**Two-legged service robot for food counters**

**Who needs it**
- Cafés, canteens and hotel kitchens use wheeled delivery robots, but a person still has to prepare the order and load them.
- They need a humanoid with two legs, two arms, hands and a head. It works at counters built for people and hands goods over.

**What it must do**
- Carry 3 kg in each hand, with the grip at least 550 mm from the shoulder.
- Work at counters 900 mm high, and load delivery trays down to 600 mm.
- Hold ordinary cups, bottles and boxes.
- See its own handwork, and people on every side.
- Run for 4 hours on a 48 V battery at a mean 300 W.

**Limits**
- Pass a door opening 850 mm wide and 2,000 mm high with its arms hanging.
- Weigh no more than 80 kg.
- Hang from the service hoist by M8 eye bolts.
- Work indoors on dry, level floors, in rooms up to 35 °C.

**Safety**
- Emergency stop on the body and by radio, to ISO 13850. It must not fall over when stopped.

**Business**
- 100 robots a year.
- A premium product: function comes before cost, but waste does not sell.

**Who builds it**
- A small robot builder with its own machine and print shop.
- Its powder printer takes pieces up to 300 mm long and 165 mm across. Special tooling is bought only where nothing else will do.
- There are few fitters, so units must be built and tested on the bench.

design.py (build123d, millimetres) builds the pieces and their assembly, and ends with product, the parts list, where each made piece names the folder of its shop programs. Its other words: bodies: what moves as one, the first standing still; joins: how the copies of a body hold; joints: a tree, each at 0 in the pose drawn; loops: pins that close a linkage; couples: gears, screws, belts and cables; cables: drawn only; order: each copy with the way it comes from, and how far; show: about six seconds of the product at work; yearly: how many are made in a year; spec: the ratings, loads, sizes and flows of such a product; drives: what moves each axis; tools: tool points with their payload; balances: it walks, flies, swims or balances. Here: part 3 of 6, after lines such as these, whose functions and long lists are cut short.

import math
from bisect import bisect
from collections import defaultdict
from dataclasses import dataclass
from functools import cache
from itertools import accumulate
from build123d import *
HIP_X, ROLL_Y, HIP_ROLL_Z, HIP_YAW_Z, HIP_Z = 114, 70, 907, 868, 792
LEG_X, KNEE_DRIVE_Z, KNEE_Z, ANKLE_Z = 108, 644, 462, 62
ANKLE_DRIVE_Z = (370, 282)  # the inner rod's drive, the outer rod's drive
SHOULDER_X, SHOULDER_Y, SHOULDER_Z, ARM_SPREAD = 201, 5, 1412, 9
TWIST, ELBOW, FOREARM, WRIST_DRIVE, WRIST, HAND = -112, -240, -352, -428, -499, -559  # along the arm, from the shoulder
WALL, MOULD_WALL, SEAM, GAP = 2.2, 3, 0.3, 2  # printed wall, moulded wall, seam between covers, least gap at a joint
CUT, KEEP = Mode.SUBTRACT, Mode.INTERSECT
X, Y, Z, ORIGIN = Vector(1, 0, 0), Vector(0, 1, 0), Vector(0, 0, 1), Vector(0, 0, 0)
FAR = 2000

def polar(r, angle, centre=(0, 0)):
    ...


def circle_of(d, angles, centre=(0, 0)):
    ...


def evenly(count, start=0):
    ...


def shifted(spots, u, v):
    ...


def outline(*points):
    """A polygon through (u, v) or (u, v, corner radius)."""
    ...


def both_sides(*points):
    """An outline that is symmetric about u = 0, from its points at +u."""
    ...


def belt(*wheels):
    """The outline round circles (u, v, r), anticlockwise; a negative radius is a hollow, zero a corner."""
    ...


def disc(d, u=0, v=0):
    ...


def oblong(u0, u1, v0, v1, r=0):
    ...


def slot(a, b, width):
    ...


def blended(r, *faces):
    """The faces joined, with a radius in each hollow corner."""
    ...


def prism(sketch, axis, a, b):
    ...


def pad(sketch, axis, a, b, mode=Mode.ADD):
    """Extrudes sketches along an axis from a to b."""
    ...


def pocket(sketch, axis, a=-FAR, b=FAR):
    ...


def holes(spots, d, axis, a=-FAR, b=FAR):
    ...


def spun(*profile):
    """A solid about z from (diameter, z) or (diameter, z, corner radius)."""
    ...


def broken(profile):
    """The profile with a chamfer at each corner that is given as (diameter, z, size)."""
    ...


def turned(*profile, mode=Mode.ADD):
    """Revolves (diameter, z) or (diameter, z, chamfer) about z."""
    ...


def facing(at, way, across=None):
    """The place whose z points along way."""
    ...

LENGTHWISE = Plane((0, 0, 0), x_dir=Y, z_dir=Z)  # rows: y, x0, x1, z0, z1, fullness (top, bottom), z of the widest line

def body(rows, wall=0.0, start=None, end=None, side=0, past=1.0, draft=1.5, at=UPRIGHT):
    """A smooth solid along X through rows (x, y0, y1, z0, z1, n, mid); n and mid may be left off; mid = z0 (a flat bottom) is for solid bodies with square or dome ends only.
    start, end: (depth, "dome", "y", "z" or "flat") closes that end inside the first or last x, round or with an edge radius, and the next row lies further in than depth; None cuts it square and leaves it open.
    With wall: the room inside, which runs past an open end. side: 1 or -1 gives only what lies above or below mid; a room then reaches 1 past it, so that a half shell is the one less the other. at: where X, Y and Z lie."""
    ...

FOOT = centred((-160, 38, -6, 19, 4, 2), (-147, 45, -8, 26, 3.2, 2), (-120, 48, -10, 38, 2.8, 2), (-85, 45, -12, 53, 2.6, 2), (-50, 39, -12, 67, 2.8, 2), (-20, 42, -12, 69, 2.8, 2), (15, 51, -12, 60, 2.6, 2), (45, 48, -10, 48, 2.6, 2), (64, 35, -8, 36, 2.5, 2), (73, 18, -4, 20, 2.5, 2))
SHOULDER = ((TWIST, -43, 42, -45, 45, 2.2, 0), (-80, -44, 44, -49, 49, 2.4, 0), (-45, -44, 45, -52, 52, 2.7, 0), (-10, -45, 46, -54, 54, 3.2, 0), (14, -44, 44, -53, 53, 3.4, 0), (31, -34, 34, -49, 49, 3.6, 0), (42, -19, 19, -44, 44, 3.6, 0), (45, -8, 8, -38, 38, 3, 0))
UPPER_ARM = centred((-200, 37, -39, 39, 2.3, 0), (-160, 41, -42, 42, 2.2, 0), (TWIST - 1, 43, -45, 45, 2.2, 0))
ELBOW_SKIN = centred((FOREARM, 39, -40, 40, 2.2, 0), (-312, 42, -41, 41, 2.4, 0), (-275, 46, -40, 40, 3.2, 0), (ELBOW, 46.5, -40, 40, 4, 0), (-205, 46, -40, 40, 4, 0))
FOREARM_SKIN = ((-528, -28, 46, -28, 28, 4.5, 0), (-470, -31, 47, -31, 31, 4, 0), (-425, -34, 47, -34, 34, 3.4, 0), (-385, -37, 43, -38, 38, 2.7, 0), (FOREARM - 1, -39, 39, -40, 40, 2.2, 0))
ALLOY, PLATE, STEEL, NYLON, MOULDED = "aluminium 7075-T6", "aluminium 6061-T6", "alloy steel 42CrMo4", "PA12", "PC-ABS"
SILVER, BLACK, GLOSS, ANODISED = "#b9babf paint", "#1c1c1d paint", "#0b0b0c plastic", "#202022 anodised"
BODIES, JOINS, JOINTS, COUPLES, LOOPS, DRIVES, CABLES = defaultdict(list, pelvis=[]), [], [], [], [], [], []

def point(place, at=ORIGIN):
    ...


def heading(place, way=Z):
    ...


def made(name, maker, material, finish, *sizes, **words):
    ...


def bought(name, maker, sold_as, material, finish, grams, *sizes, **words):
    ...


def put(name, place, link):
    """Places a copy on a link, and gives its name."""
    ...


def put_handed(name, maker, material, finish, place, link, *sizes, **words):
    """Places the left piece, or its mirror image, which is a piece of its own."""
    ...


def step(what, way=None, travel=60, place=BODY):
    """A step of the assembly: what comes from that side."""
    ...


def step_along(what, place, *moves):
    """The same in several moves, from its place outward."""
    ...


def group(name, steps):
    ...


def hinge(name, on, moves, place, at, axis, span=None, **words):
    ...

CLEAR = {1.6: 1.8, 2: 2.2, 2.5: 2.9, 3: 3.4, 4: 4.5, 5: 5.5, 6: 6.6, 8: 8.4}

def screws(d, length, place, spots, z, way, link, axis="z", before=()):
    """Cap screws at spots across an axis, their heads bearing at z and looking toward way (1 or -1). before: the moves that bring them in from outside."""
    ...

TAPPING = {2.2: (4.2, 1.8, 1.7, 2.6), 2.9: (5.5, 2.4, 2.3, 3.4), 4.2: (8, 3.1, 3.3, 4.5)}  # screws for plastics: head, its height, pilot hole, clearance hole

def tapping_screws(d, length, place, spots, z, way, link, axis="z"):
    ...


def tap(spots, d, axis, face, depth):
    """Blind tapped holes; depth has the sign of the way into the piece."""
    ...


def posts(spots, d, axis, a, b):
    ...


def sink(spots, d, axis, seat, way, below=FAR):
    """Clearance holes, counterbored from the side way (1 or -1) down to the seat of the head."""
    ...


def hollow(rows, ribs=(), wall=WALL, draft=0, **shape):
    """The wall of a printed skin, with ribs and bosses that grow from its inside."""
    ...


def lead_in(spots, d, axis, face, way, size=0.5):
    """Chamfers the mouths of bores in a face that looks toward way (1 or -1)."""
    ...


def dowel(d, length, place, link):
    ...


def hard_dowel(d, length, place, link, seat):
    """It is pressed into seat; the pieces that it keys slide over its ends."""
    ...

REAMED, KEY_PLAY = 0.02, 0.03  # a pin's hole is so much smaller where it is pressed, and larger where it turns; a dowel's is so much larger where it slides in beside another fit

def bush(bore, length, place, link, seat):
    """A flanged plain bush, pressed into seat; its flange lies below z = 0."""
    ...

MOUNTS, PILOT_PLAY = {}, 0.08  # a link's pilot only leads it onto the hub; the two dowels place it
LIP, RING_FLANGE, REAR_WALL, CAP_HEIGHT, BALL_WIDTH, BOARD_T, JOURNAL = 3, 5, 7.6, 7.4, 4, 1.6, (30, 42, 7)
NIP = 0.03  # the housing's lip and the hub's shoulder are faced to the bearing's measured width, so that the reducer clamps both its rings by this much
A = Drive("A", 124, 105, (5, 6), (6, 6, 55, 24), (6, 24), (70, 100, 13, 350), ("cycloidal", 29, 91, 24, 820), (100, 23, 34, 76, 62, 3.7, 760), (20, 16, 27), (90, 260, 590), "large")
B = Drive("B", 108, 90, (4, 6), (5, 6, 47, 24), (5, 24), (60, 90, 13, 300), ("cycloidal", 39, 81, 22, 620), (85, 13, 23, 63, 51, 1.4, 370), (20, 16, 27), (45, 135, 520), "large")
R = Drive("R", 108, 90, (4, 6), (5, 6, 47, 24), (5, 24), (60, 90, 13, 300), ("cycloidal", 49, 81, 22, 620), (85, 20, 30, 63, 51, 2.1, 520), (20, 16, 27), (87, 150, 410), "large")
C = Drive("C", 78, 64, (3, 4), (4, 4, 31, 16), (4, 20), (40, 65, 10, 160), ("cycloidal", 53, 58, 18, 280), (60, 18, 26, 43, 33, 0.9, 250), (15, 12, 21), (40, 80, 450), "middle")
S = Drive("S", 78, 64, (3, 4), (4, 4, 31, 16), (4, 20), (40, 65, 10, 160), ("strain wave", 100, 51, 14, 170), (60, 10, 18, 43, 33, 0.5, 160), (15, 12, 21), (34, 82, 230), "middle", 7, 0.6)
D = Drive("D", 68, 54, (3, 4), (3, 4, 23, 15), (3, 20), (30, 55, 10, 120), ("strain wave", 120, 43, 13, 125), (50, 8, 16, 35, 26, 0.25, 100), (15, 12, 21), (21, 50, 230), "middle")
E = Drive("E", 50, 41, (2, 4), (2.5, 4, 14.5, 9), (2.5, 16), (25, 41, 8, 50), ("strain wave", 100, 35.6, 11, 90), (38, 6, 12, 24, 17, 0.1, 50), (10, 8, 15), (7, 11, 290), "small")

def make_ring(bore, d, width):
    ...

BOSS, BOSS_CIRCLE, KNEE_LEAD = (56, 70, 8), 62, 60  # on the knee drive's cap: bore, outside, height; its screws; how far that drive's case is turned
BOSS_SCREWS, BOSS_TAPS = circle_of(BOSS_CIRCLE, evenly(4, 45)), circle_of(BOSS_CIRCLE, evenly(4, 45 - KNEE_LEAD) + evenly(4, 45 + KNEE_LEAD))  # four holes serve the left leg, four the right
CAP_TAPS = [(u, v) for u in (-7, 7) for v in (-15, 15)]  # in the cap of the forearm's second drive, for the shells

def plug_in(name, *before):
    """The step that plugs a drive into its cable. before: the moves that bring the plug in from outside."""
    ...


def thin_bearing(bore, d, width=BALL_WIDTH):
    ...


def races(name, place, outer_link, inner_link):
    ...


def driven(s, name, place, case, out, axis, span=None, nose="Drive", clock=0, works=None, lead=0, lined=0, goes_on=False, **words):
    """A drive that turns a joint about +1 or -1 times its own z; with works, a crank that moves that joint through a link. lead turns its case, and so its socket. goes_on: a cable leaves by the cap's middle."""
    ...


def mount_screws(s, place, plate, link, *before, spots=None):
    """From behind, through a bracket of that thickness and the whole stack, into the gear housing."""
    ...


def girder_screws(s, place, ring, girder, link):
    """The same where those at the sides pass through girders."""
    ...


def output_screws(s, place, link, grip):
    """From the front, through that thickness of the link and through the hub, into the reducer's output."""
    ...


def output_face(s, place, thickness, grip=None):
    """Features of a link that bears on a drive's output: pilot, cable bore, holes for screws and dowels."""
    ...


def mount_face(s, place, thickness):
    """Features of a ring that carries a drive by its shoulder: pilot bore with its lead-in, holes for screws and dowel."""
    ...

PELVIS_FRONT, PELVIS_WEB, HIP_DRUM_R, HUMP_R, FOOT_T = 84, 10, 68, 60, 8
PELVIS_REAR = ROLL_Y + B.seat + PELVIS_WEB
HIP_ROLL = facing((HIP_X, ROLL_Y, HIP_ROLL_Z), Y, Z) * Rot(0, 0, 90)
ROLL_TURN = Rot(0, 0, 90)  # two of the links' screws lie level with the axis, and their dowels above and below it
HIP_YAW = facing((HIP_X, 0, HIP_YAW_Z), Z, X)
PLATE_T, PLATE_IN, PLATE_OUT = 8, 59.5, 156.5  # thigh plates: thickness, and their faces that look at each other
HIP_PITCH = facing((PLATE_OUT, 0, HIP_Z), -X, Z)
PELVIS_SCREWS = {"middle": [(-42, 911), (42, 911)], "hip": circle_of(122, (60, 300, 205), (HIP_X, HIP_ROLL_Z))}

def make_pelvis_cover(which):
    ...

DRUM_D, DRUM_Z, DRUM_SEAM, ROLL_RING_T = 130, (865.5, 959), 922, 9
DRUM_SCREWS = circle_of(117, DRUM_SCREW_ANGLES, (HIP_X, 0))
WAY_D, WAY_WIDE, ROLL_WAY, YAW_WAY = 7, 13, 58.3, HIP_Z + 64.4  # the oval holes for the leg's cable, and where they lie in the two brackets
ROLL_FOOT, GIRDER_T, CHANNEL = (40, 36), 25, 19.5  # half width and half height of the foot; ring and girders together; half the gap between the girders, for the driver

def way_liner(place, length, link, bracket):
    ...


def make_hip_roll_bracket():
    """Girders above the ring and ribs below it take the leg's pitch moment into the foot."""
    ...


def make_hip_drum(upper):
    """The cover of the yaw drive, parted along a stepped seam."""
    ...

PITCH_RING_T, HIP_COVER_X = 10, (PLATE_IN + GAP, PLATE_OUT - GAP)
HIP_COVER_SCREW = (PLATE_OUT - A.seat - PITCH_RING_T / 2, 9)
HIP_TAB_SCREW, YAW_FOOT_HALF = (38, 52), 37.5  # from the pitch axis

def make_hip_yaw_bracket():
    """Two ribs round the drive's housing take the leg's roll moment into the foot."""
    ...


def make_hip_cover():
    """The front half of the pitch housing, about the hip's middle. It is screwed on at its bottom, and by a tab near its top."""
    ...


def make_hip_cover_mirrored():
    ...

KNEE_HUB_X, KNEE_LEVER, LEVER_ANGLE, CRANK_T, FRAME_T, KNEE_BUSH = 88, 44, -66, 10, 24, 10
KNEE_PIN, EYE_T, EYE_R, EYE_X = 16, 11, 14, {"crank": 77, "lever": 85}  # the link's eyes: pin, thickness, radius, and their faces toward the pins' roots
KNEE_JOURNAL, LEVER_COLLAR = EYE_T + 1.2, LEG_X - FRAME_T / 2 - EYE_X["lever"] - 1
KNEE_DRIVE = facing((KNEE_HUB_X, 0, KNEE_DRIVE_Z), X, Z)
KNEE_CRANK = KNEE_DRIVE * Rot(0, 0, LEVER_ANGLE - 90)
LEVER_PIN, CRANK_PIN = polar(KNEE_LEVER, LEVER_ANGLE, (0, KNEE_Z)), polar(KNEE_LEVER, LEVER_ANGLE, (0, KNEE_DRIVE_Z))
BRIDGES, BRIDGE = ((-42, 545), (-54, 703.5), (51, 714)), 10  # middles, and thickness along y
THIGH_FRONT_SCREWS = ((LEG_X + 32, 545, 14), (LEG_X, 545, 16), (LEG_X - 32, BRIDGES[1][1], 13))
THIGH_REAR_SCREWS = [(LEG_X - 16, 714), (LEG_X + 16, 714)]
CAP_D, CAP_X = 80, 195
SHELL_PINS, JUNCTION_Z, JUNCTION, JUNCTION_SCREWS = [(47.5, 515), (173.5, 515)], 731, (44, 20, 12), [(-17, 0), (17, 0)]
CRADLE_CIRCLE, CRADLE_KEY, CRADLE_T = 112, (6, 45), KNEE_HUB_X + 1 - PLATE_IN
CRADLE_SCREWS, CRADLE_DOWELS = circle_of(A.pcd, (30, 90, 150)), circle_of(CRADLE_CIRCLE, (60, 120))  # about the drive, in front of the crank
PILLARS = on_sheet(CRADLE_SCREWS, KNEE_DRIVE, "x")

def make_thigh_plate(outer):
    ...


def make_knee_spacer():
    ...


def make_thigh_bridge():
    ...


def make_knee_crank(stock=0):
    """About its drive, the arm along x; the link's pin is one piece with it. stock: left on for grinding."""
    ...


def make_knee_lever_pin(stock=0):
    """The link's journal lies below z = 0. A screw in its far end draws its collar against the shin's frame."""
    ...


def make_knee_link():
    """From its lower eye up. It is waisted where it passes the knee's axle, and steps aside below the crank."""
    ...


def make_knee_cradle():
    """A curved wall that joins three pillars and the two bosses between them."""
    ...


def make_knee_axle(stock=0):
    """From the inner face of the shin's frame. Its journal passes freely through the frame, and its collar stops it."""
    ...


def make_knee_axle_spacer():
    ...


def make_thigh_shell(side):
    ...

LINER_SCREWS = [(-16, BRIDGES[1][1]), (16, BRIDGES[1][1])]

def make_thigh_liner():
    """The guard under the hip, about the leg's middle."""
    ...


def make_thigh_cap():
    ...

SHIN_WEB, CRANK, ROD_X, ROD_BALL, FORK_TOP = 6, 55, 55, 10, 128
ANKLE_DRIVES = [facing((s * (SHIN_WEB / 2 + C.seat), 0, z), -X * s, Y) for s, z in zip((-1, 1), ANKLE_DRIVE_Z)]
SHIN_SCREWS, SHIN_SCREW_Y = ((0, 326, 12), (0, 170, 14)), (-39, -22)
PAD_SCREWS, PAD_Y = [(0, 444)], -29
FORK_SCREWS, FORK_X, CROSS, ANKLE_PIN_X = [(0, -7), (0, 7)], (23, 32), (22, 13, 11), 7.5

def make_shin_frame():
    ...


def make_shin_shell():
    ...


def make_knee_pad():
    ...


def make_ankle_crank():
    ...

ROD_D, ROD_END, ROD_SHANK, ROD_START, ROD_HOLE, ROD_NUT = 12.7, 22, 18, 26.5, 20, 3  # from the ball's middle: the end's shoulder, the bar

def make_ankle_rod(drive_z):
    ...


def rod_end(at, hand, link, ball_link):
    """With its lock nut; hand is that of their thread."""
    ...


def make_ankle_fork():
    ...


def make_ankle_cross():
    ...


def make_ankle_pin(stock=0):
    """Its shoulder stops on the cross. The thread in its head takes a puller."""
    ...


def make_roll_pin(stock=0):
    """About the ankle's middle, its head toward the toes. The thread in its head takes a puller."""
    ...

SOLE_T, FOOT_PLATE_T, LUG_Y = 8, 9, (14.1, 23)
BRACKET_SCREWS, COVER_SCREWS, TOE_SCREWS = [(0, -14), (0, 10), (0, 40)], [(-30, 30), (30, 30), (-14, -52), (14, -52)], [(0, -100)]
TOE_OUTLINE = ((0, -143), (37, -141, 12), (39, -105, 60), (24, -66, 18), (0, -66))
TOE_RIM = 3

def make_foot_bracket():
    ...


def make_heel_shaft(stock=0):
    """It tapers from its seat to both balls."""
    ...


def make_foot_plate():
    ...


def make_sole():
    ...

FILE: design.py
@cache
def foot_skin():
    with BuildPart() as skin:
        add(hollow(FOOT, posts(COVER_SCREWS + TOE_SCREWS, 7.5, "z", SOLE_T + FOOT_PLATE_T, 90), at=LENGTHWISE, start=(3, "flat"), end=(3, "flat")))
        pocket(oblong(-80, 80, -200, 100), "z", -30, SOLE_T + SEAM)
        tap(COVER_SCREWS + TOE_SCREWS, TAPPING[2.9][2], "z", SOLE_T + FOOT_PLATE_T, 10)
    return skin.part


def toe_outline(grow=0):
    return both_sides(*[(p[0] + grow, p[1] + math.copysign(grow, p[1] + 110), *p[2:]) for p in TOE_OUTLINE[1:-1]])


def make_foot_cover():
    with BuildPart() as cover:
        add(foot_skin())
        add(prism(toe_outline(TOE_RIM), "z", 17, 99).cut(body(FOOT, 0.7, at=LENGTHWISE, draft=0, start=(3, "flat"), end=(3, "flat"))), mode=CUT)  # a sunk rim round the toe insert
        pocket(toe_outline(SEAM), "z", 17, 99)
        holes(TOE_SCREWS, 9, "z")
        pocket(outline((-36, 99), (-36, 62), (-2, 28, 12), (22, 52), (22, 99)), "x")  # round the ankle
        pocket(oblong(-15.5, 15.5, 0, 69, 4), "z", 15, 99)
        pocket(oblong(-15.5, 15.5, 25, 99, 2), "y", 60, 80)  # a blunt lip at the heel
        pocket(outline((-80, 0), (-62, 27, 14), (-30, 23, 20), (-8, 0)), "x", 20)  # the arch
        pocket(outline((-80, 0), (-62, 27, 14), (-30, 23, 20), (-8, 0)), "x", -FAR, -20)
    return cover.part


def make_toe_insert():
    with BuildPart() as toe:
        add(foot_skin())
        add(prism(toe_outline(), "z", 17.3, 99).fuse(*posts(TOE_SCREWS, 9, "z", 12, 20)), mode=KEEP)
    return toe.part


def foot(leg, links):
    """The foot with the ankle cross, built aside."""
    shin, cross_link, link = links
    sole_plate = put(made("Foot plate", make_foot_plate, ALLOY, ANODISED), leg, link)
    bracket = put(made("Foot bracket", make_foot_bracket, ALLOY, ANODISED), leg, link)
    centre = leg * Pos(0, 0, ANKLE_Z)
    cross = put(made("Ankle cross", make_ankle_cross, ALLOY, ANODISED), centre, cross_link)
    bushes = [bush(12, 8, centre * facing((0, s * CROSS[1], 0), -Y * s), cross_link, cross) for s in (1, -1)]
    pin = put(made("Roll pivot pin", make_roll_pin, STEEL, "blackened steel"), centre * facing(ORIGIN, -Y), link)
    cover = put(made("Foot cover", make_foot_cover, NYLON, SILVER), leg, link)
    toe = put(made("Toe insert", make_toe_insert, NYLON, BLACK), leg, link)
    sole = put(made("Sole", make_sole, "rubber NR", "black rubber"), leg, link)
    shaft = put(made("Heel shaft", make_heel_shaft, STEEL, "blackened steel"), centre * facing((0, CRANK, 0), X), link)
    JOINS.extend([[pin, bracket, "press"], [shaft, bracket, "press"], [sole, sole_plate, "glue"]])
    steps = [group(f"{cross_link} bushed", [step(cross), step(bushes[0], Y, 20), step(bushes[1], -Y, 20)]), step(sole_plate), step(bracket, Z), screws(6, 20, leg, BRACKET_SCREWS, SOLE_T, -1, link),
             step(f"@{cross_link} bushed", Z), step(pin, -Y), step(cover, Z, 90), step(toe, Z), tapping_screws(2.9, 16, leg, COVER_SCREWS + TOE_SCREWS, SOLE_T, -1, link), step(sole, -Z), step(shaft, X, 120, leg)]
    return group(link, steps), cross

def shin(side):
    """The shin with its two drives, the foot and the rods, built aside."""
    n, leg = side.side, side * Pos(LEG_X, 0, 0)
    link, cross_link, foot_link = f"{n} shin", f"{n} ankle cross", f"{n} foot"
    frame = put(made("Shin frame", make_shin_frame, ALLOY, ANODISED), leg, link)
    fork = put(made("Ankle fork", make_ankle_fork, ALLOY, ANODISED), leg, link)
    bushes = [bush(12, 8, leg * facing((s * FORK_X[0], 0, ANKLE_Z), X * s), link, fork) for s in (1, -1)]
    hinge(f"{n} ankle pitch", link, cross_link, leg, (0, 0, ANKLE_Z), X, (-42, 58))
    hinge(f"{n} ankle roll", cross_link, foot_link, leg, (0, 0, ANKLE_Z), Y, (-20, 20))
    foot_steps, cross = foot(leg, (link, cross_link, foot_link))
    pins = [put(made("Ankle pin", make_ankle_pin, STEEL, "blackened steel"), leg * facing((s * ANKLE_PIN_X, 0, ANKLE_Z), X * s), cross_link) for s in (1, -1)]
    JOINS.extend([pin, cross, "press"] for pin in pins)
    steps = [foot_steps, step(frame), step(fork, -Z), screws(6, 25, leg, FORK_SCREWS, FORK_TOP - 15, -1, link), *[step_along(b, leg, X * (-12 * s), -Z * 50) for b, s in zip(bushes, (1, -1))],
             step(f"@{foot_link}", -Z, 90), step(pins[0], X, 40, leg), step(pins[1], -X, 40, leg)]
    for s, which, seat, z, works, partner in zip((-1, 1), ("inner", "outer"), ANKLE_DRIVES, ANKLE_DRIVE_Z, ("pitch", "roll"), ("roll", "pitch")):
        name, place, rod_link = f"{n} {which} crank", leg * seat, f"{n} {which} rod"
        # The rating is one drive's share: in pitch and in roll the two together give twice as much.
        bench = driven(C, name, place, link, name, -s, works=f"{n} ankle {works}", lead=90 - 90 * s, goes_on=s < 0, **{"with": f"{n} ankle {partner}"})
        crank = put(made("Ankle crank", make_ankle_crank, ALLOY, ANODISED), place.reversed, name)
        top, bottom = leg * Pos(s * ROD_X, CRANK, z), leg * Pos(s * ROD_X, CRANK, ANKLE_Z)
        bar = put(made(f"Ankle rod {which}", make_ankle_rod, ALLOY, ANODISED, z), bottom * Pos(0, 0, ROD_START), rod_link)
        ends = {"upper": (Z, *rod_end(top * Rot(180, 0, 0), "right", rod_link, name)), "lower": (-Z, *rod_end(bottom, "left", rod_link, foot_link))}
        JOINTS.append({"name": rod_link, "type": "ball", "on": name, "moves": rod_link, "at": point(top), "axis": heading(top, X), "range": {"tilt": [-8, 8], "lean": [-8, 8], "turn": [-90, 90]}})
        LOOPS.append({"between": [rod_link, foot_link], "type": "ball", "at": point(bottom), "axis": heading(bottom, X)})
        steps += [bench, step(f"@{name} drive", -Z, 90, place), mount_screws(C, place, SHIN_WEB, link), plug_in(name), step(crank, -Z, 30, place), output_screws(C, place, name, 2.5),
                  *[group(f"{rod_link} {end} end", [step(eye), step(nut, -way, 25)]) for end, (way, eye, nut) in ends.items()],
                  group(rod_link, [step(bar), *[step(f"@{rod_link} {end} end", way, 30) for end, (way, *_) in ends.items()]]), step(f"@{rod_link}", X * s, 40, leg),
                  screws(6, 20, leg, [(CRANK, z)], s * (ROD_X + ROD_BALL / 2), s, name, "x"), screws(6, 20, leg, [(CRANK, ANKLE_Z)], s * (ROD_X + ROD_BALL / 2), s, foot_link, "x")]
    axle = put(made("Knee axle", make_knee_axle, STEEL, "blackened steel"), leg * facing((-FRAME_T / 2, 0, KNEE_Z), X), link)
    spacer = put(made("Knee axle spacer", make_knee_axle_spacer, PLATE, ANODISED), leg * facing((-FRAME_T / 2, 0, KNEE_Z), -X), link)
    lever = put(made("Knee lever pin", make_knee_lever_pin, STEEL, "blackened steel"), side * facing((EYE_X["lever"] + 1, *LEVER_PIN), X), link)
    washer = put(bought("Lever washer", make_ring, "large washer ISO 7093 M8", "steel", "blackened steel", 6, 8.4, 24, 2), leg * facing((FRAME_T / 2, *LEVER_PIN), X), link)
    shell = put(made("Shin shell", make_shin_shell, MOULDED, SILVER, inside=GLOSS), leg, link)
    knee = put(made("Knee pad", make_knee_pad, NYLON, BLACK), leg, link)
    JOINS.extend([[axle, frame, "press"], [lever, frame, "press"]])
    steps += [step(axle, X, 130, leg), step(spacer, -X, 60, leg), step(lever, -X, 60, leg), step(washer, X, 60, leg),
              screws(8, 16, leg, [LEVER_PIN], FRAME_T / 2 + 2, 1, link, "x"), step(shell, -Y, 110), *[tapping_screws(2.9, 19, leg, [(x, z)], y + 11, 1, link, "y") for (x, z, _), y in zip(SHIN_SCREWS, SHIN_SCREW_Y)], step(knee, -Y), tapping_screws(2.9, 19, leg, PAD_SCREWS, PAD_Y + 11, 1, link, "y")]
    return group(link, steps)


def leg(side):
    """The whole leg, from its roll drive down."""
    n = side.side
    hip, yaw, thigh, crank_link, rod_link = (f"{n} {part}" for part in ("hip", "hip yoke", "thigh", "knee crank", "knee link"))
    roll_at, yaw_at, pitch_at, knee_at, middle = side * (HIP_ROLL * ROLL_TURN), side * HIP_YAW, side * (HIP_PITCH * ROLL_TURN), side * KNEE_DRIVE, side * Pos(HIP_X, 0, 0)
    steps = [driven(R, f"{n} hip roll", roll_at, "pelvis", hip, -1, (-20, 40), lead=180, lined=FOOT_T), driven(B, f"{n} hip yaw", yaw_at, hip, yaw, 1, (-45, 45), lead=180, lined=FOOT_T),
             driven(A, f"{n} hip pitch", pitch_at, yaw, thigh, 1, (-30, 100), "Journal", lined=PLATE_T)]
    hinge(f"{n} knee", thigh, f"{n} shin", side, (LEG_X, 0, KNEE_Z), X, (0, 135), after={f"{n} ankle pitch": -42})  # past 110 degrees the toes must rise with it, as in a squat; before that it is free
    steps += [driven(A, f"{n} knee crank", knee_at, thigh, crank_link, 1, nose="Boss", clock=LEVER_ANGLE - 90, works=f"{n} knee", lead=KNEE_LEAD), shin(side)]
    hinge(rod_link, crank_link, rod_link, side, (EYE_X["crank"] - EYE_T / 2, *CRANK_PIN), X)
    LOOPS.append({"between": [rod_link, f"{n} shin"], "at": point(side, (EYE_X["lever"] - EYE_T / 2, *LEVER_PIN)), "axis": [1, 0, 0]})

    roll_bracket = put(made("Hip roll bracket", make_hip_roll_bracket, ALLOY, ANODISED), side * Pos(HIP_X * (1 - side.hand), 0, 0), hip)
    yaw_bracket = put(made("Hip yaw bracket", make_hip_yaw_bracket, ALLOY, ANODISED), side.reversed, yaw)
    liners = [way_liner(side * Pos(HIP_X, ROLL_WAY, HIP_YAW_Z + B.seat), ROLL_RING_T, hip, roll_bracket), way_liner(side * facing((PLATE_OUT - A.seat, 0, YAW_WAY), -X, Y), PITCH_RING_T, yaw, yaw_bracket)]
    drums = [put_handed(f"Hip drum {name}", make_hip_drum, NYLON, BLACK, middle, hip, upper) for name, upper in (("ring", False), ("lid", True))]
    kinds = [made("Hip cover A", make_hip_cover, NYLON, BLACK), made("Hip cover B", make_hip_cover_mirrored, NYLON, BLACK)][::side.hand]
    covers = [put(kind, middle * Pos(0, 0, HIP_Z) * Rot(0, 0, turn), yaw) for kind, turn in zip(kinds, (0, 180))]
    steps += [group(yaw, [step(f"@{n} hip yaw drive"), step(yaw_bracket, -Z), output_screws(B, yaw_at, yaw, FOOT_T), step(liners[1], X, 15, side), step(f"@{n} hip pitch drive", X, 120, side), mount_screws(A, pitch_at, PITCH_RING_T, yaw), plug_in(f"{n} hip pitch", X * -60 * side.hand),
                          step(covers[0], -Y, 90), step(covers[1], Y, 90), screws(3, 8, side, [(HIP_COVER_SCREW[0], s * HIP_COVER_SCREW[1]) for s in (1, -1)], HIP_Z - A.od / 2 - 3, -1, yaw),
                          screws(3, 10, side, [(s * HIP_TAB_SCREW[0], HIP_Z + HIP_TAB_SCREW[1]) for s in (1, -1)], PLATE_OUT - A.seat - PITCH_RING_T - 3, -1, yaw, "x", [X * -60 * side.hand])]),
              step(f"@{n} hip roll drive"), step(roll_bracket, -Y), output_screws(R, roll_at, hip, FOOT_T), step(liners[0], Z, 15), step(drums[0], -Z), step(f"@{yaw}", -Z, 120), *girder_screws(B, yaw_at, ROLL_RING_T, GIRDER_T, hip), plug_in(f"{n} hip yaw", Z * 40),
              step(drums[1], Z), tapping_screws(2.2, 16, side, DRUM_SCREWS, HIP_YAW_Z + B.seat + ROLL_RING_T + 2, 1, hip)]

    outer, inner = (put_handed(f"Thigh {name} plate", make_thigh_plate, ALLOY, ANODISED, side, thigh, name == "outer") for name in ("outer", "inner"))
    spacer = put(made("Knee drive spacer", make_knee_spacer, PLATE, ANODISED), knee_at * Pos(0, 0, A.seat), thigh)
    crank_at = side * KNEE_CRANK
    crank = put(made("Knee crank", make_knee_crank, STEEL, "blackened steel"), crank_at.reversed, crank_link)
    link = put(made("Knee link", make_knee_link, ALLOY, ANODISED), (side * Pos(0, *LEVER_PIN)).reversed, rod_link)
    ends = ((EYE_X["lever"], LEVER_PIN, f"{n} shin"), (EYE_X["crank"], CRANK_PIN, crank_link))
    eyes = [bush(KNEE_PIN, EYE_T, side * facing((x, *p), -X), rod_link, link) for x, p, _ in ends]
    washers = [put(bought("Link washer", make_ring, "fender washer 4.3 x 20 x 1.5", "steel", "blackened steel", 3.5, 4.3, 20, 1.5), side * facing((x + 1 - KNEE_JOURNAL, *p), -X), on) for x, p, on in ends]
    junction = put(module("Leg junction", "potted junction block with keyed plugs, 48 V 60 A in, 60 A to the knee, 30 A time-lag fuse to the ankles, CAN", "PA6, copper", "black plastic", 22, JUNCTION, JUNCTION_SCREWS, through=True),
                   side * facing((PLATE_OUT + PLATE_T, 0, JUNCTION_Z), X, Y), thigh)
    cradle = put(made("Knee drive cradle", make_knee_cradle, ALLOY, ANODISED), knee_at * Pos(0, 0, 1 - CRADLE_T), thigh)
    cradle_keys = [hard_dowel(*CRADLE_KEY, knee_at * Pos(*p, 1 - (CRADLE_T + CRADLE_KEY[1]) / 2), thigh, cradle) for p in CRADLE_DOWELS]
    knee_bushes = [bush(20, KNEE_BUSH, side * facing((x, 0, KNEE_Z), X * s), thigh, plate) for x, s, plate in ((PLATE_OUT, 1, outer), (PLATE_IN, -1, inner))]
    idler = races(thin_bearing(*JOURNAL), side * facing((PLATE_IN, 0, HIP_Z), -X), thigh, yaw)
    bridges = [put(made("Thigh bridge", make_thigh_bridge, PLATE, ANODISED), side * Pos(LEG_X, *p), thigh) for p in BRIDGES]
    shells = [put_handed(f"Thigh {name} shell", make_thigh_shell, MOULDED, SILVER, side, thigh, s, inside=GLOSS) for name, s in (("front", -1), ("rear", 1))]
    shell_pins = [dowel(2.5, 16, side * facing((x, -8, z), Y), thigh) for x, z in SHELL_PINS]
    liner = put(made("Thigh liner", make_thigh_liner, NYLON, BLACK), side * Pos(LEG_X, 0, 0), thigh)
    cap = put(made("Thigh cap", make_thigh_cap, NYLON, BLACK), knee_at * Pos(0, 0, A.length), thigh)
    JOINS.extend([*([pin, shells[0], "glue"] for pin in shell_pins), [idler[0], inner, "press"], [idler[1], MOUNTS[f"{n} hip pitch"][2], "press"]])
    inward, outward = (lambda what, travel=60: step(what, -X, travel, side)), (lambda what, travel=60: step(what, X, travel, side))
    steps += [group(f"{n} outer plate", [step(outer), inward(knee_bushes[0]), inward(spacer), inward(f"@{n} knee crank drive", 120), mount_screws(A, knee_at, PLATE_OUT + PLATE_T - KNEE_HUB_X - A.seat, thigh),
                                        inward(crank), output_screws(A, crank_at, crank_link, 3), inward(bridges, 110), screws(5, 12, side, BRIDGES, PLATE_OUT + PLATE_T / 2, 1, thigh, "x"),
                                        outward(junction), screws(3, 20, side, shifted(JUNCTION_SCREWS, 0, JUNCTION_Z), PLATE_OUT + PLATE_T + JUNCTION[2], 1, thigh, "x"),
                                        plug_in(crank_link, X * 40 * side.hand), inward(liner, 110), screws(3, 10, side * Pos(LEG_X, 0, 0), LINER_SCREWS, BRIDGES[1][0] - BRIDGE / 2 - 3, -1, thigh, "y")]),
              group(f"{n} inner plate", [step(inner), outward(knee_bushes[1]), outward(idler)]), group(rod_link, [step(link), outward(eyes)]), group(f"{n} cradle", [step(cradle), inward(cradle_keys)]),
              outward(f"@{n} outer plate", 130), output_screws(A, pitch_at, thigh, PLATE_T), inward(f"@{n} shin", 140), inward(f"@{rod_link}"), inward(washers[0]), inward(washers[1]),
              *[screws(4, 8, side, [p], x - KNEE_JOURNAL - 0.5, -1, on, "x") for x, p, on in ends], inward(f"@{n} cradle"),
              inward(f"@{n} inner plate"), screws(5, 50, side, PILLARS, PLATE_IN - PLATE_T / 2, -1, thigh, "x"), screws(5, 12, side, BRIDGES, PLATE_IN - PLATE_T / 2, -1, thigh, "x"), step(shells[0], -Y, 100),
              *[tapping_screws(2.9, 19, side, [(x, z)], BRIDGES[z > 600][0] + BRIDGE / 2, 1, thigh, "y") for x, z, _ in THIGH_FRONT_SCREWS],
              step(shell_pins, Y, 20), step(shells[1], Y, 100), screws(3, 10, side, THIGH_REAR_SCREWS, BRIDGES[2][0] + BRIDGE / 2 + 3, 1, thigh, "y"), outward(cap), screws(2.5, 8, knee_at, BOSS_SCREWS, CAP_X - KNEE_HUB_X - 2.5, 1, thigh)]
    return [group(f"{n} leg", steps), step(f"@{n} leg", -Y, 240), mount_screws(R, roll_at, PELVIS_WEB, "pelvis"), plug_in(f"{n} hip roll", Y * 60),
            step(put_handed("Pelvis cover", make_pelvis_cover, NYLON, BLACK, side, "pelvis", "hip"), Y), screws(3, 10, side, PELVIS_SCREWS["hip"], PELVIS_REAR + 4, 1, "pelvis", "y", [Y * 50])]


# ---------------------------------------------------------------- arm, about the shoulder's middle
# Brackets and yokes join each drive's output to the next drive's housing
PITCH_HUB_X, ARM_FOOT, ARM_RING, YOKE_T, DRUM_R, DRUM_HALF = 152, 6, 8, 8, 44, 27
YOKE_RING, YOKE_RIB, YOKE_HEEL, YOKE_HALF = 11, 3.5, 7.5, 27  # the upper arm's yoke: its ring, its ribs outside and its heel inside the plate, half its width
ELBOW_GIRDER, ELBOW_CHANNEL, ELBOW_NECK = 18, 12.5, 17.3  # the elbow's bracket: ring and girders together, half the gap between them for the driver, half its width above the ring
SHOULDER_PITCH = facing((PITCH_HUB_X - SHOULDER_X, 0, 0), -X, Z)
SHOULDER_ROLL = facing((0, -S.seat - 3, 0), Y, X)
ARM_TWIST = facing((0, 0, TWIST), Z, X)
ELBOW_HUB_X, ELBOW_RING, ELBOW_R, ELBOW_HALF = -33, 6, 37, 31
ELBOW_WAIST = (30, ELBOW + 38)  # the middle of the hollow between ring and neck, in bracket and drum
ELBOW_DRIVE = facing((ELBOW_HUB_X, 0, ELBOW), X, Y)
FOREARM_TWIST = facing((0, 0, FOREARM), Z, X)
EAR_X, WRIST_X, WRIST_CRANK, SMALL_FOOT, SMALL_RING = (26.5, 32.5), -3, 14, 4, 6
WRIST_PITCH = facing((EAR_X[0] + 1, 0, WRIST_DRIVE), -X, Y)
WRIST_SWAY = facing((WRIST_X, -E.seat - SMALL_RING / 2, WRIST), Y, X)
SHOULDER_SCREW, SHOULDER_LUG = (7, TWIST + D.seat + ARM_RING / 2), -37
SHOULDER_TIES, DRUM_SCREW, WRIST_DRUM_SCREW = [(35, -52), (-35, -64)], 4.5, 2.6  # the screws that join the shoulder's halves; half the pitch of each drum's two screws
UPPER_SCREWS, ELBOW_SCREWS, FOREARM_SCREWS = [(7, -150), (7, -166)], [(s * 7, z) for s in (1, -1) for z in (-298, -313)], [(u, WRIST_DRIVE + v) for u, v in CAP_TAPS if u > 0]
FOREARM_WAY, YOKE_BLOCK, FRAME_IN, FRAME_FOOT, ARM_HALF = ELBOW - 48, 11.5, 16, 6, 17  # the cable passes the yoke here; thickness of the yoke's lower part; inner face and foot of the forearm's frame; half the width of both
WRIST_BEARING, WRIST_KEY, CRANK_GRIP, CRANK_SEAT = (20, 36, 8, 40), (2.5, 12), 5, 5  # crank and ring share the bearing's bore, the crank by its seat
EAR_R, EAR_BORE, CLAMP_T, CLAMP_SCREWS = 23, 31, 1.9, circle_of(42, evenly(8, 22.5))  # a ring clamps the bearing's outer ring against the ear's lip
BEARING_X, EAR_LIP, EAR_SCALLOPS = EAR_X[1] - WRIST_BEARING[2], 1, circle_of(44.4, evenly(8, 22.5))  # the bearing's inner face; the lip stands on a boss, scalloped for the screws' heads
WRIST_PIN, WRIST_ARM, WRIST_LINK_T = 6, (7.4, 10.4), 2.66  # the crank's pin; the faces of its arm, from its boss. The drive's peak puts 1.6 kN in the link, and 110 MPa at the pin's root
CLIP, CLIP_Z = (4, 9, 0.7), WRIST_ARM[1] + WRIST_LINK_T + 0.2  # DIN 6799: groove, outside, thickness
WRIST_JUNCTION_Z, WRIST_JUNCTION, WRIST_JUNCTION_SCREWS, ARM_FUSE, FUSE_Y = -389, (32, 18, 16), [(-12, 0), (12, 0)], (9, 12, 18), 9.5
FOREARM_TIP = (26, 48, 10)  # the shells' ear about the wrist's axis: its radius, its outer face, the blend between them
FOLD = 27.5  # half the angle between upper arm and forearm at full bend
SHOULDER_DRUM_SCREWS = [(s * DRUM_SCREW, SHOULDER_ROLL.position.Y + S.seat + ARM_RING / 2) for s in (1, -1)]
ELBOW_DRUM_SCREWS = [(ELBOW_HUB_X + D.seat + ELBOW_RING / 2, s * DRUM_SCREW) for s in (1, -1)]
WRIST_DRUM_SCREWS = [(0, WRIST + s * WRIST_DRUM_SCREW) for s in (1, -1)]


def make_shoulder_bracket():
    x, y = PITCH_HUB_X - SHOULDER_X, SHOULDER_ROLL.position.Y + S.seat
    with BuildPart() as bracket:
        pad(disc(55), "x", x, x + ARM_FOOT)
        pad(blended(8, belt((-10, -S.od / 2 - 1, 0), (10, -S.od / 2 - 1, 0), (0, 0, S.od / 2)), oblong(x + ARM_FOOT, 0, -27.5, 27.5)), "y", y, y + ARM_RING)
        output_face(S, SHOULDER_PITCH, ARM_FOOT)
        mount_face(S, SHOULDER_ROLL * Rot(0, 0, -90), ARM_RING)
        pocket(oblong(x + ARM_FOOT, -20, -8, 8, 3.5), "y")  # cable way
        tap(SHOULDER_DRUM_SCREWS, 2.5, "z", -S.od / 2 - 1, 6.5)
    return bracket.part


def centring_ribs(bore, wall, angles, centre=(0, 0)):
    """Ribs in a drum that rest on the drive inside it."""
    return [slot(polar(bore / 2 + 1.1, a, centre), polar(wall / 2 + 0.3, a, centre), 2) for a in angles]


def make_shoulder_drum():
    y, bottom = SHOULDER_ROLL.position.Y + S.seat + ARM_RING / 2, -S.od / 2 - 1
    with BuildPart() as drum:
        pad(disc(2 * DRUM_R), "y", -DRUM_HALF, DRUM_HALF)
        chamfer(drum.edges().filter_by(GeomType.CIRCLE), 1)
        pocket(disc(2 * DRUM_R - 2 * WALL), "y")
        pad(oblong(-9, 9, -DRUM_R + 1.5, bottom), "y", y - 5, y + 5)
        pad(centring_ribs(S.od, 2 * (DRUM_R - WALL), (0, 60, 115)), "y", 2 - DRUM_HALF, y + 5)
        pocket(oblong(-60, -20, -29, 29), "y")
        sink(SHOULDER_DRUM_SCREWS, 2.5, "z", bottom - 1.5, -1, 3)
    return drum.part


def make_upper_arm_yoke():
    """Two ribs beside the cable, and below the roll drive a heel, take the arm's pitch moment from the ring to the hub."""
    y, seat, half = SHOULDER_ROLL.position.Y, TWIST + D.seat, YOKE_HALF
    with BuildPart() as yoke:
        pad(belt((0, 0, half), (2 - half, -45, 0), (-16, seat, 0), (16, seat, 0), (half - 2, -45, 0)), "y", y - YOKE_T, y)
        pad(belt((0, 0, 21), (-14, -39, 4), (14, -39, 4)), "y", y - YOKE_T - YOKE_RIB, y - YOKE_T)
        pad((oblong(-half, half, seat, -34) - disc(S.od + 3)).faces(), "y", y, y + YOKE_HEEL)
        pad(belt((half, y, 0), (half + 10, y + 5, -10), (0, 0, D.od / 2), (SHOULDER_LUG, 12, 0), (SHOULDER_LUG, -12, 0), (-half - 10, y + 5, -10), (-half, y, 0)), "z", seat, seat + YOKE_RING)
        output_face(S, SHOULDER_ROLL, YOKE_T + YOKE_RIB, 3)
        mount_face(D, ARM_TWIST, YOKE_RING)
        pocket(slot((0, 0), (0, -50), 11), "y", y - YOKE_T - YOKE_RIB, y - YOKE_T)  # cable way
        pocket(oblong(-9, 9, -57, -46, 3), "y")  # for the twist drive's plug
        tap([(s * SHOULDER_SCREW[0], SHOULDER_SCREW[1]) for s in (1, -1)], 2.5, "x", SHOULDER_LUG, 8)
    return yoke.part


@cache
def shoulder_half():
    """The front half of the left one. A rib seats it on the yoke's ring, opposite its screw."""
    spot, seat = [(-SHOULDER_SCREW[0], SHOULDER_SCREW[1])], TWIST + D.seat
    ribs = [*posts(spot, 8, "x", -60, SHOULDER_LUG), *posts(SHOULDER_TIES, 9, "y", -60, 5), prism(oblong(28, 60, -12, 5) - disc(D.od + 0.2), "z", seat + 2, seat + 5)]
    with BuildPart() as shell:
        room = body(SHOULDER[:-1], WALL, draft=0, past=0, side=-1).fuse(prism(oblong(-30, 30, -30, 1), "z", TWIST - 1, TWIST + 1))
        add(body(SHOULDER, draft=0, side=-1))
        add(room.cut(*ribs, prism(oblong(-60, 60, -30, 60), "y", -DRUM_HALF - GAP - WALL, 5)), mode=CUT)
        pocket(slot((0, 0), (8, 7), 2 * DRUM_R + 2 * GAP), "y", -DRUM_HALF - GAP + 0.3, 5)
        add(SHOULDER_ROLL * spun(*broken([(0, 0.3), (S.od + 1.4, 0.3, 0.9), (S.od + 1.4, 40), (0, 40)])), mode=CUT)  # follows the gear housing's chamfered edge, and leaves a wall of 1.5
        pocket(oblong(0, 37.5, -31, 0), "y", -DRUM_HALF - GAP + 0.3, 5)  # a blunt edge on the ledge under the drum
        pocket(belt((0, 0, YOKE_HALF + 1), (-22, -60, 0), (22, -60, 0)), "y", SHOULDER_ROLL.position.Y - YOKE_T - 0.5, 5)
        pocket(oblong(-DRUM_HALF - GAP - 0.2, DRUM_HALF + GAP + 0.2, -27, 90, 20), "x", 0, 70)
        pocket(oblong(-DRUM_HALF - GAP - 0.2, DRUM_HALF + GAP + 0.2, -56, 90, 18), "x", -70, 0)
        sink(spot, 2.5, "x", SHOULDER_LUG - 2, -1, 3)
    return shell.part


@cache
def make_shoulder_shell(side):
    """Two screws from behind draw the halves together."""
    with BuildPart() as shell:
        add(shoulder_half() if side < 0 else shoulder_half().mirror(Plane.XZ))
        if side < 0:
            tap(SHOULDER_TIES, TAPPING[2.9][2], "y", 0, -11)
        else:
            sink(SHOULDER_TIES, 3, "y", 4, 1, 5)
    return shell.part


def make_elbow_bracket():
    """Two girders run from its foot round the ring, and take what loads the forearm sideways."""
    x, bottom, foot = ELBOW_HUB_X + D.seat, ELBOW - D.od / 2 - 1, TWIST - ARM_FOOT
    half = [(8, bottom, 0), (0, ELBOW, D.od / 2), (*ELBOW_WAIST, ELBOW_NECK - ELBOW_WAIST[0]), (22, foot, 0)]
    with BuildPart() as bracket:
        pad(belt((0, 0, 22), (x + ELBOW_GIRDER, -22, 0), (x + ELBOW_GIRDER, 22, 0)), "z", foot, TWIST)
        pad(belt(*half, *[(-y, z, r) for y, z, r in half[::-1]]), "x", -4.5, x + ELBOW_GIRDER)
        pocket(oblong(-60, 60, bottom - 1, ELBOW + 46), "x", -5, x)
        pocket(oblong(-ELBOW_CHANNEL, ELBOW_CHANNEL, bottom - 5, foot, 1.6), "x", x + ELBOW_RING, 30)
        output_face(D, ARM_TWIST, ARM_FOOT)
        mount_face(D, ELBOW_DRIVE, ELBOW_GIRDER)
        pocket(oblong(-4.5, 4.5, TWIST - 36, foot, 3), "x")  # cable way
        holes([(0, 0)], D.link_bore, "z", foot - 4, TWIST)
        holes([(s * y, z) for s in (1, -1) for y, z in UPPER_SCREWS], 2.5, "x")
        tap(ELBOW_DRUM_SCREWS, 2.5, "z", bottom, 6.5)
    return bracket.part


def make_elbow_drum():
    x, bottom, top = ELBOW_HUB_X + D.seat + ELBOW_RING / 2, ELBOW - D.od / 2 - 1, ELBOW + 45
    y, z = ELBOW_WAIST
    outside, inside = (belt((0, ELBOW, ELBOW_R + 1 - wall), (y, z, -10 - wall), (20.3 - wall, top + wall, 0), (wall - 20.3, top + wall, 0), (-y, z, -10 - wall)) for wall in (0, 2))
    with BuildPart() as drum:
        pad(outside, "x", -ELBOW_HALF, ELBOW_HALF)
        pocket(inside, "x")
        pad(oblong(-8, 8, ELBOW - ELBOW_R + 0.5, bottom), "x", x - 5, x + 5)
        pad(centring_ribs(D.od, 2 * ELBOW_R - 2, (10, 170), (0, ELBOW)), "x", 2 - ELBOW_HALF, x + 5)
        sink(ELBOW_DRUM_SCREWS, 2.5, "z", bottom - 1.2, -1, 3)
    return drum.part


def fold_wedge(way, inset=0):
    """What the other limb sweeps in front of the elbow; way is 1 above it, -1 below."""
    slope, shift = math.tan(math.radians(FOLD)), 1 + inset / math.cos(math.radians(FOLD))
    return prism(outline((shift, ELBOW), (shift - 120 * slope, ELBOW + 120 * way), (-90, ELBOW + 120 * way), (-90, ELBOW)), "x", -60, 60)


@cache
def make_upper_arm_shell(side):
    """A hood closes it over the elbow's drum; hood and lip end blunt."""
    spots, hood = [(side * y, z) for y, z in UPPER_SCREWS], disc(98, 0, ELBOW) & oblong(-26, 26, ELBOW, 0)
    with BuildPart() as shell:
        add(hollow(UPPER_ARM, [*posts(spots, 8, "x", -60, -4.5), fold_wedge(1, WALL), prism(hood.faces()[0], "x", -60, 60)], side=side))
        add(fold_wedge(1), mode=CUT)
        pocket(disc(93, 0, ELBOW), "x")
        for y0, y1, high in ((-21.6, 21.6, 47), (8, 20, 49), (-20, -8, 49), (-23, 0, 46)):  # the drum's neck, the hood's two edges, the front lip
            pocket(oblong(y0, y1, ELBOW, ELBOW + high), "x", -ELBOW_HALF - 0.5, ELBOW_HALF + 0.5)
        pocket(oblong(-12, 28, -ELBOW_NECK - 2, ELBOW_NECK + 2, 4), "z", ELBOW, ELBOW + 60)
        sink(spots, 2.5, "x", -7.5, -1, 4)
    return shell.part


def make_forearm_yoke():
    x, seat, half = ELBOW_HUB_X, FOREARM + E.seat, ARM_HALF
    with BuildPart() as yoke:
        pad(belt((0, ELBOW, 21), (-half, ELBOW - 39.5, 0), (3 - half, ELBOW - 53.5, 0), (half - 3, ELBOW - 53.5, 0), (half, ELBOW - 39.5, 0)), "x", x - YOKE_T, x)
        pad(oblong(-half, half, seat, ELBOW - 39.5), "x", x, x + YOKE_BLOCK)
        pad(belt((0, 0, E.od / 2), (x + YOKE_BLOCK, half, 0), (x + YOKE_BLOCK, -half, 0)), "z", seat, seat + SMALL_RING)
        output_face(D, ELBOW_DRIVE, YOKE_T, 3)
        mount_face(E, FOREARM_TWIST, SMALL_RING)
        pocket(slot((0, ELBOW - 2), (0, FOREARM_WAY), 5), "x", x - YOKE_T, x)  # cable way
        holes([(0, FOREARM_WAY)], WAY_D, "x")
        tap(ELBOW_SCREWS, 2.5, "x", x, 8)
    return yoke.part


ELBOW_CHEEK, ELBOW_PANEL = (56, 47.5), (-19, ELBOW - 78)  # the cheeks' round faces: diameter, x; the corner of the panel below the window: y, z

@cache
def make_elbow_shell():
    """A sleeve with the two cheeks."""
    x, (y, z) = ELBOW_HUB_X, ELBOW_PANEL
    with BuildPart() as shell:
        add(hollow(ELBOW_SKIN, [*posts(ELBOW_SCREWS, 8, "x", -60, x), fold_wedge(-1, WALL), prism(oblong(-60, 60, ELBOW - 44, 0), "x", -60, 60)]))
        pad(belt((0, ELBOW, 30), (-22, ELBOW - 42, 0), (-50, ELBOW - 96, 0), (-50, FOREARM - 1, 0), (50, FOREARM - 1, 0), (50, ELBOW - 70, 0)), "x", -60, 60, KEEP)
        for s in (1, -1):
            add(facing((0, 0, ELBOW), X * s) * spun(*broken([(0, 42), (ELBOW_CHEEK[0], 42), (*ELBOW_CHEEK, 0.6), (0, ELBOW_CHEEK[1])])))
        seam = oblong(-70, y, z, ELBOW - 20, 9) - oblong(-71, y - 0.8, z + 0.8, ELBOW, 8.2) - oblong(-80, 0, ELBOW - 43, 0)
        add(prism(seam.faces()[0], "x", -60, 60).cut(body(ELBOW_SKIN, 0.6, draft=0)), mode=CUT)
        pocket(belt((0, ELBOW, ELBOW_R + 1 + GAP), (60, ELBOW - 36, 0), (60, ELBOW + 60, 0), (-60, ELBOW + 60, 0), (-60, ELBOW - 42, 0)), "x", x - 0.2, ELBOW_HALF + 1.5)
        pocket(both_sides((ARM_HALF - 2.6, ELBOW - 54), (ARM_HALF + 0.5, ELBOW - 40), (21.6, ELBOW - 2), (21.6, 0)), "x", x - YOKE_T - 0.4, 0)  # for the yoke
        pocket([disc(E.od + 2.6), oblong(x, -10, -ARM_HALF - 4, ARM_HALF + 4)], "z", FOREARM + E.seat, 0)
        holes([(0, ELBOW - 36.5)], 36, "y", -30, -20)  # a blunt edge where that bore meets the slope
        sink(ELBOW_SCREWS, 2.5, "x", x - 2, -1, 3)
    return shell.part


def forearm_outline(grow=0):
    collar = (0, WRIST_DRIVE, E.od / 2 + 2.8 + grow)
    return belt((0, WRIST, EAR_R + grow), collar, (ARM_HALF + grow, FOREARM, 0), (-ARM_HALF - grow, FOREARM, 0), collar)


def make_forearm_frame():
    """A deep beam from its foot to a collar round the wrist's pitch drive."""
    (x0, x1), seat = EAR_X, WRIST_BEARING[1]
    with BuildPart() as frame:
        pad(forearm_outline(), "x", FRAME_IN, x1)
        pocket(disc(E.od + 1, 0, WRIST_DRIVE), "x", FRAME_IN, x0)
        pocket(oblong(-40, 40, WRIST - 40, WRIST_DRIVE - 28.5), "x", FRAME_IN, x0)
        pad(disc(2 * EAR_R, 0, WRIST), "x", BEARING_X - EAR_LIP, x0)
        holes(shifted(EAR_SCALLOPS, 0, WRIST), 6.6, "x", FRAME_IN, x0)
        pad(belt((0, 0, ARM_HALF), (FRAME_IN, -ARM_HALF, 0), (FRAME_IN, ARM_HALF, 0)), "z", FOREARM - FRAME_FOOT, FOREARM)
        pad(oblong(-ARM_HALF, ARM_HALF, FOREARM - FRAME_FOOT - 4, FOREARM - FRAME_FOOT), "x", 10, FRAME_IN)  # haunch
        output_face(E, FOREARM_TWIST, FRAME_FOOT)
        holes([(0, WRIST_DRIVE)], E.rollers + 5.1, "x")
        holes([(0, WRIST)], EAR_BORE, "x")
        holes([(0, WRIST)], seat - 0.01, "x", BEARING_X + NIP, x1)
        holes(shifted(CLAMP_SCREWS, 0, WRIST), CLEAR[2], "x")
        lead_in([(0, WRIST)], seat - 0.01, "x", x1, 1, 0.3)
        sink(circle_of(E.pcd, evenly(4, 45), (0, WRIST_DRIVE)), 2, "x", x1 - 2.2, 1, 4)
        tap(shifted(WRIST_JUNCTION_SCREWS, 0, WRIST_JUNCTION_Z), 2.5, "x", FRAME_IN, 11)
    return frame.part


def make_wrist_clamp():
    with BuildPart() as clamp:
        pad(disc(2 * EAR_R) - disc(EAR_BORE), "z", 0, CLAMP_T)
        holes(CLAMP_SCREWS, 2, "z")
    return clamp.part


def make_wrist_crank(stock=0):
    """Both ends of the wrist's parallelogram have one. Its boss ends at z = 0, and the link's pin is one piece with it. stock: left on for grinding."""
    (back, front), shoulder, pin, end = WRIST_ARM, NIP - CRANK_SEAT, WRIST_PIN - 0.02 + stock, CLIP_Z + CLIP[2] + 1
    with BuildPart() as crank:
        turned((0, 0), (WRIST_BEARING[0] + 0.01, 0, 0.3), (WRIST_BEARING[0] + 0.01, shoulder), (23, shoulder), (23, -back), (0, -back))
        pad(belt((0, 0, 11.5), (WRIST_CRANK, 0, 5.5)), "z", -front, -back)
        pad(disc(pin, WRIST_CRANK, 0), "z", -end, -front)
        pocket(disc(pin + 1, WRIST_CRANK, 0) - disc(CLIP[0], WRIST_CRANK, 0), "z", -CLIP_Z - CLIP[2] - 0.05, -CLIP_Z)
        sink(E.output_spots, 2.5, "z", -CRANK_GRIP, -1)
        holes(E.key_spots, E.key[0] + KEY_PLAY, "z")
        holes([(0, 0)], 5, "z")
    return crank.part


def make_wrist_link():
    with BuildPart() as link:
        pad(slot((0, 0), (WRIST_DRIVE - WRIST, 0), 11), "z", 0, WRIST_LINK_T)
        holes([(0, 0), (WRIST_DRIVE - WRIST, 0)], WRIST_PIN + REAMED, "z")
    return link.part


def make_clip():
    """Open toward +x."""
    groove, d, thick = CLIP
    with BuildPart() as clip:
        pad(disc(d) - disc(groove), "z", 0, thick)
        pocket(oblong(0, d, -0.42 * groove, 0.42 * groove), "z")
    return clip.part


def forearm_tip(inset=0):
    """What bounds the shells toward the wrist: a round ear, blended into their outer side."""
    r, face, blend = (size - inset for size in FOREARM_TIP)
    ear = prism(belt((0, WRIST, r), (45 - inset, WRIST + 60, 0), (45, -300, 0), (-45, -300, 0), (inset - 45, WRIST + 60, 0)), "x", -60, face)
    return ear.fillet(blend, ear.edges().group_by(Axis.X)[-1])


@cache
def make_forearm_shell(side):
    """Screwed to the cap of the wrist's pitch drive; near its top a rib straddles the frame."""
    spots, cut, cap = [(side * y, z) for y, z in FOREARM_SCREWS], WRIST + 43, WRIST_PITCH.position.X - E.length
    tip = prism(oblong(-60, 60, WRIST - 60, WRIST + 25), "x", -60, 60).cut(forearm_tip(2.5))
    rib = prism(oblong(FRAME_IN - 3, 60, -60, 60), "z", FOREARM - 20, FOREARM - 17).cut(prism(forearm_outline(0.15), "x", FRAME_IN - 0.15, EAR_X[1] + 0.15), prism(oblong(-14, 14, -500, 0), "x", 0, FRAME_IN))
    with BuildPart() as shell:
        add(hollow(FOREARM_SKIN, [*posts(spots, 7, "x", -60, cap), rib, tip], side=side))
        add(forearm_tip(), mode=KEEP)
        pocket(oblong(-60, EAR_X[0] + 2, WRIST - 60, cut), "y")
        sink(spots, 2, "x", cap - 2, -1, 3)
        if side > 0:
            pocket(slot((0, WRIST_JUNCTION_Z - 5), (6, WRIST_JUNCTION_Z - 5), 12), "y", 20, 60)  # the hand's cables leave here
    return shell.part


def make_wrist_ring():
    y, face, spigot = WRIST_SWAY.position.Y + E.seat, EAR_X[1] - CRANK_SEAT, WRIST_BEARING[0] - PILOT_PLAY
    with BuildPart() as ring:
        middle = (WRIST_X, WRIST, E.od / 2)
        pad(belt((WRIST_X - 26, WRIST - 6, 0), middle, (face - 5.2, WRIST - 13, 0), (face - 5.2, WRIST + 13, 0), middle, (WRIST_X - 26, WRIST + 6, 0)), "y", y, y + SMALL_RING)
        pad(disc(23, 0, WRIST), "x", face - 5.2, BEARING_X)
        add(facing((0, 0, WRIST), X) * spun(*broken([(0, BEARING_X), (spigot, BEARING_X), (spigot, face, 0.4), (0, face)])))
        mount_face(E, WRIST_SWAY, SMALL_RING)
        holes(circle_of(E.output[2], evenly(4, 45), (0, WRIST)), 2.5, "x", face - 5.2, face)
        holes(shifted(E.key_spots, 0, WRIST), WRIST_KEY[0] - REAMED, "x", face - 5.2, face)
        holes(WRIST_DRUM_SCREWS, 2, "x", WRIST_X - 27, WRIST_X - 19)
    return ring.part


def make_wrist_drum():
    y = WRIST_SWAY.position.Y + E.seat + SMALL_RING / 2
    with BuildPart() as drum:
        add(Pos(WRIST_X, 0, WRIST) * Rot(-90, 0, 0) * spun((53.4, -27), (57, -27), (57, 30.5, 7), (14, 30.5), (14, 28.7), (53.4, 28.7, 5.2)))
        pad(oblong(WRIST_X - 27.6, WRIST_X - 26, WRIST - 6, WRIST + 6), "y", y - 4, y + 4)
        pad([slot(polar(25.7, a, (WRIST_X, WRIST)), polar(27, a, (WRIST_X, WRIST)), 1.2) for a in (75, 285)], "y", -25, y + 4)  # centring ribs
        pocket(oblong(-40, EAR_R + 1.5, WRIST - 15.5, WRIST + 15.5, 6), "x", 10, 40)  # round the ear's boss
        pocket(oblong(-40, 40, WRIST - 40, WRIST + 40), "x", EAR_X[0] - 1.5, 40)
        pocket(slot((WRIST_X, 22), (WRIST_X, 26), 6), "z", WRIST + 15, WRIST + 40)  # cable way
        sink(WRIST_DRUM_SCREWS, 2, "x", WRIST_X - 27, -1, 2)
    return drum.part


COLLAR_T, HAND_SCREWS = 27, circle_of(31.5, evenly(4, 45))


def make_hand_fork():
    y = WRIST_SWAY.position.Y
    with BuildPart() as fork:
        pad(belt((WRIST_X, 0, 24), (WRIST_X - 16, y, 0), (WRIST_X + 16, y, 0)), "z", HAND, HAND + COLLAR_T)
        pad(Pos(WRIST_X, HAND) * both_sides((26, 0), (26, 8), (0, COLLAR_T)), "y", y, -y, KEEP)  # its slopes clear the forearm's ear
        pad(belt((WRIST_X, WRIST, 16), (WRIST_X - 15, HAND, 0), (WRIST_X + 15, HAND, 0)), "y", y - 6, y)
        output_face(E, WRIST_SWAY, 6, 3.5)
        pad(disc(26, WRIST_X, WRIST) - disc(21, WRIST_X, WRIST), "y", y - 7.5, y - 6)  # a rim round the screws
        sink([(WRIST_X + u, v) for u, v in HAND_SCREWS], 3, "z", HAND + 4, 1, 5)
        holes([(WRIST_X, 0)], 14, "z", HAND, HAND + COLLAR_T + 1)
    return fork.part


# ---------------------------------------------------------------- hand, about the middle of its flange; the palm looks toward -x
KNUCKLE_Z, FINGERS, FINGER_HALF, PHALANX, BACK_X = -118, {"index": -30, "middle": -10, "ring": 10, "little": 30}, 8.3, 38, 13.2
PUSH, ANCHOR, TIP_PIN, LINK_Y = (7.5, 6.9), (-5, 5), (5, 5 - PHALANX), 1.6  # (x, z) from the knuckle
FORK_HALF, PIN_HEAD, LINK_T = 4.2, (3.5, 0.7), 1.21  # half the gap at the middle joint; the head that keeps the link on its pin; the link's sheet
CASE, CASE_PIVOT, BACK_T = (11, 12, 16, 68), (PUSH[0], 65), 4.8  # finger actuator: thickness, width, from and to above the knuckle; its rear eye; the hand's back
THUMB_AT, THUMB_SWUNG, THUMB_REACH, THUMB_Z = (-9, -26), 200, 31, (-57, -43)
PALM_RIM, PALM_SEAM = (52, 3), -22  # the ring round the wrist: diameter, height; the seam below the palm's neck
GLAND_AT, GLAND_SCREWS, GLAND_T = (9, -20), [(0, -6), (0, 6)], 1.2  # where the hand's cable enters its back
BACK_SCREWS, HAND_CAMERA = [(-20, -92), (20, -92), (-17, -40), (17, -40)], Pos(46, 8, -68) * Rot(0, -20, 0)
FINGERTIP = ((-48, -18, -7.5, -5.5, 5.5, 2.2, 0), (-38, -15.5, -3, -6.5, 6.5, 2.4, 0), (-25, -11.5, 2.5, -7.5, 7.5, 2.8, 0), (-9.5, -7.5, 7, -8, 8, 3.2, 0))
THUMB = ((-70, -7, 13, -8.5, 8.5, 2.6, 0), (-35, -9, 14, -10.5, 10.5, 3, 0), (-10, -10, 14, -10.5, 10.5, 3.4, 0), (8, -9, 12, -9, 9, 3.4, 0))
THUMB_TIP = ((-33, -10.5, 0.5, -5.5, 5.5, 2.2, 0), (-17, -13.5, 4.5, -8, 8, 2.5, 0), (-3, -14, 6.5, -8.5, 8.5, 2.6, 0))  # about its knuckle
# A crossed link from a pin in the thumb's base bends the tip as the thumb closes
THUMB_SPLAY, THUMB_BEND, THUMB_KNUCKLE, KNUCKLE_R = 10, 30, (6.5, -62), 6.5
THUMB_ANCHOR, THUMB_LEVER, THUMB_SLOT, THUMB_LINK_T = polar(9, 20), polar(11, 198), 1.25, 1.9  # the link's pins, from the curl axis in the base and from the knuckle in the tip; half its slot
THUMB_POSE = Rot(0, -THUMB_SPLAY, 0)
TIP_POSE = Pos(THUMB_KNUCKLE[0], 0, THUMB_KNUCKLE[1]) * Rot(0, THUMB_BEND, 0)
THUMB_EYES = [tuple((place * Pos(x, 0, z)).position)[::2] for place, (x, z) in ((THUMB_POSE.inverse(), THUMB_ANCHOR), (TIP_POSE, THUMB_LEVER))]  # in the thumb
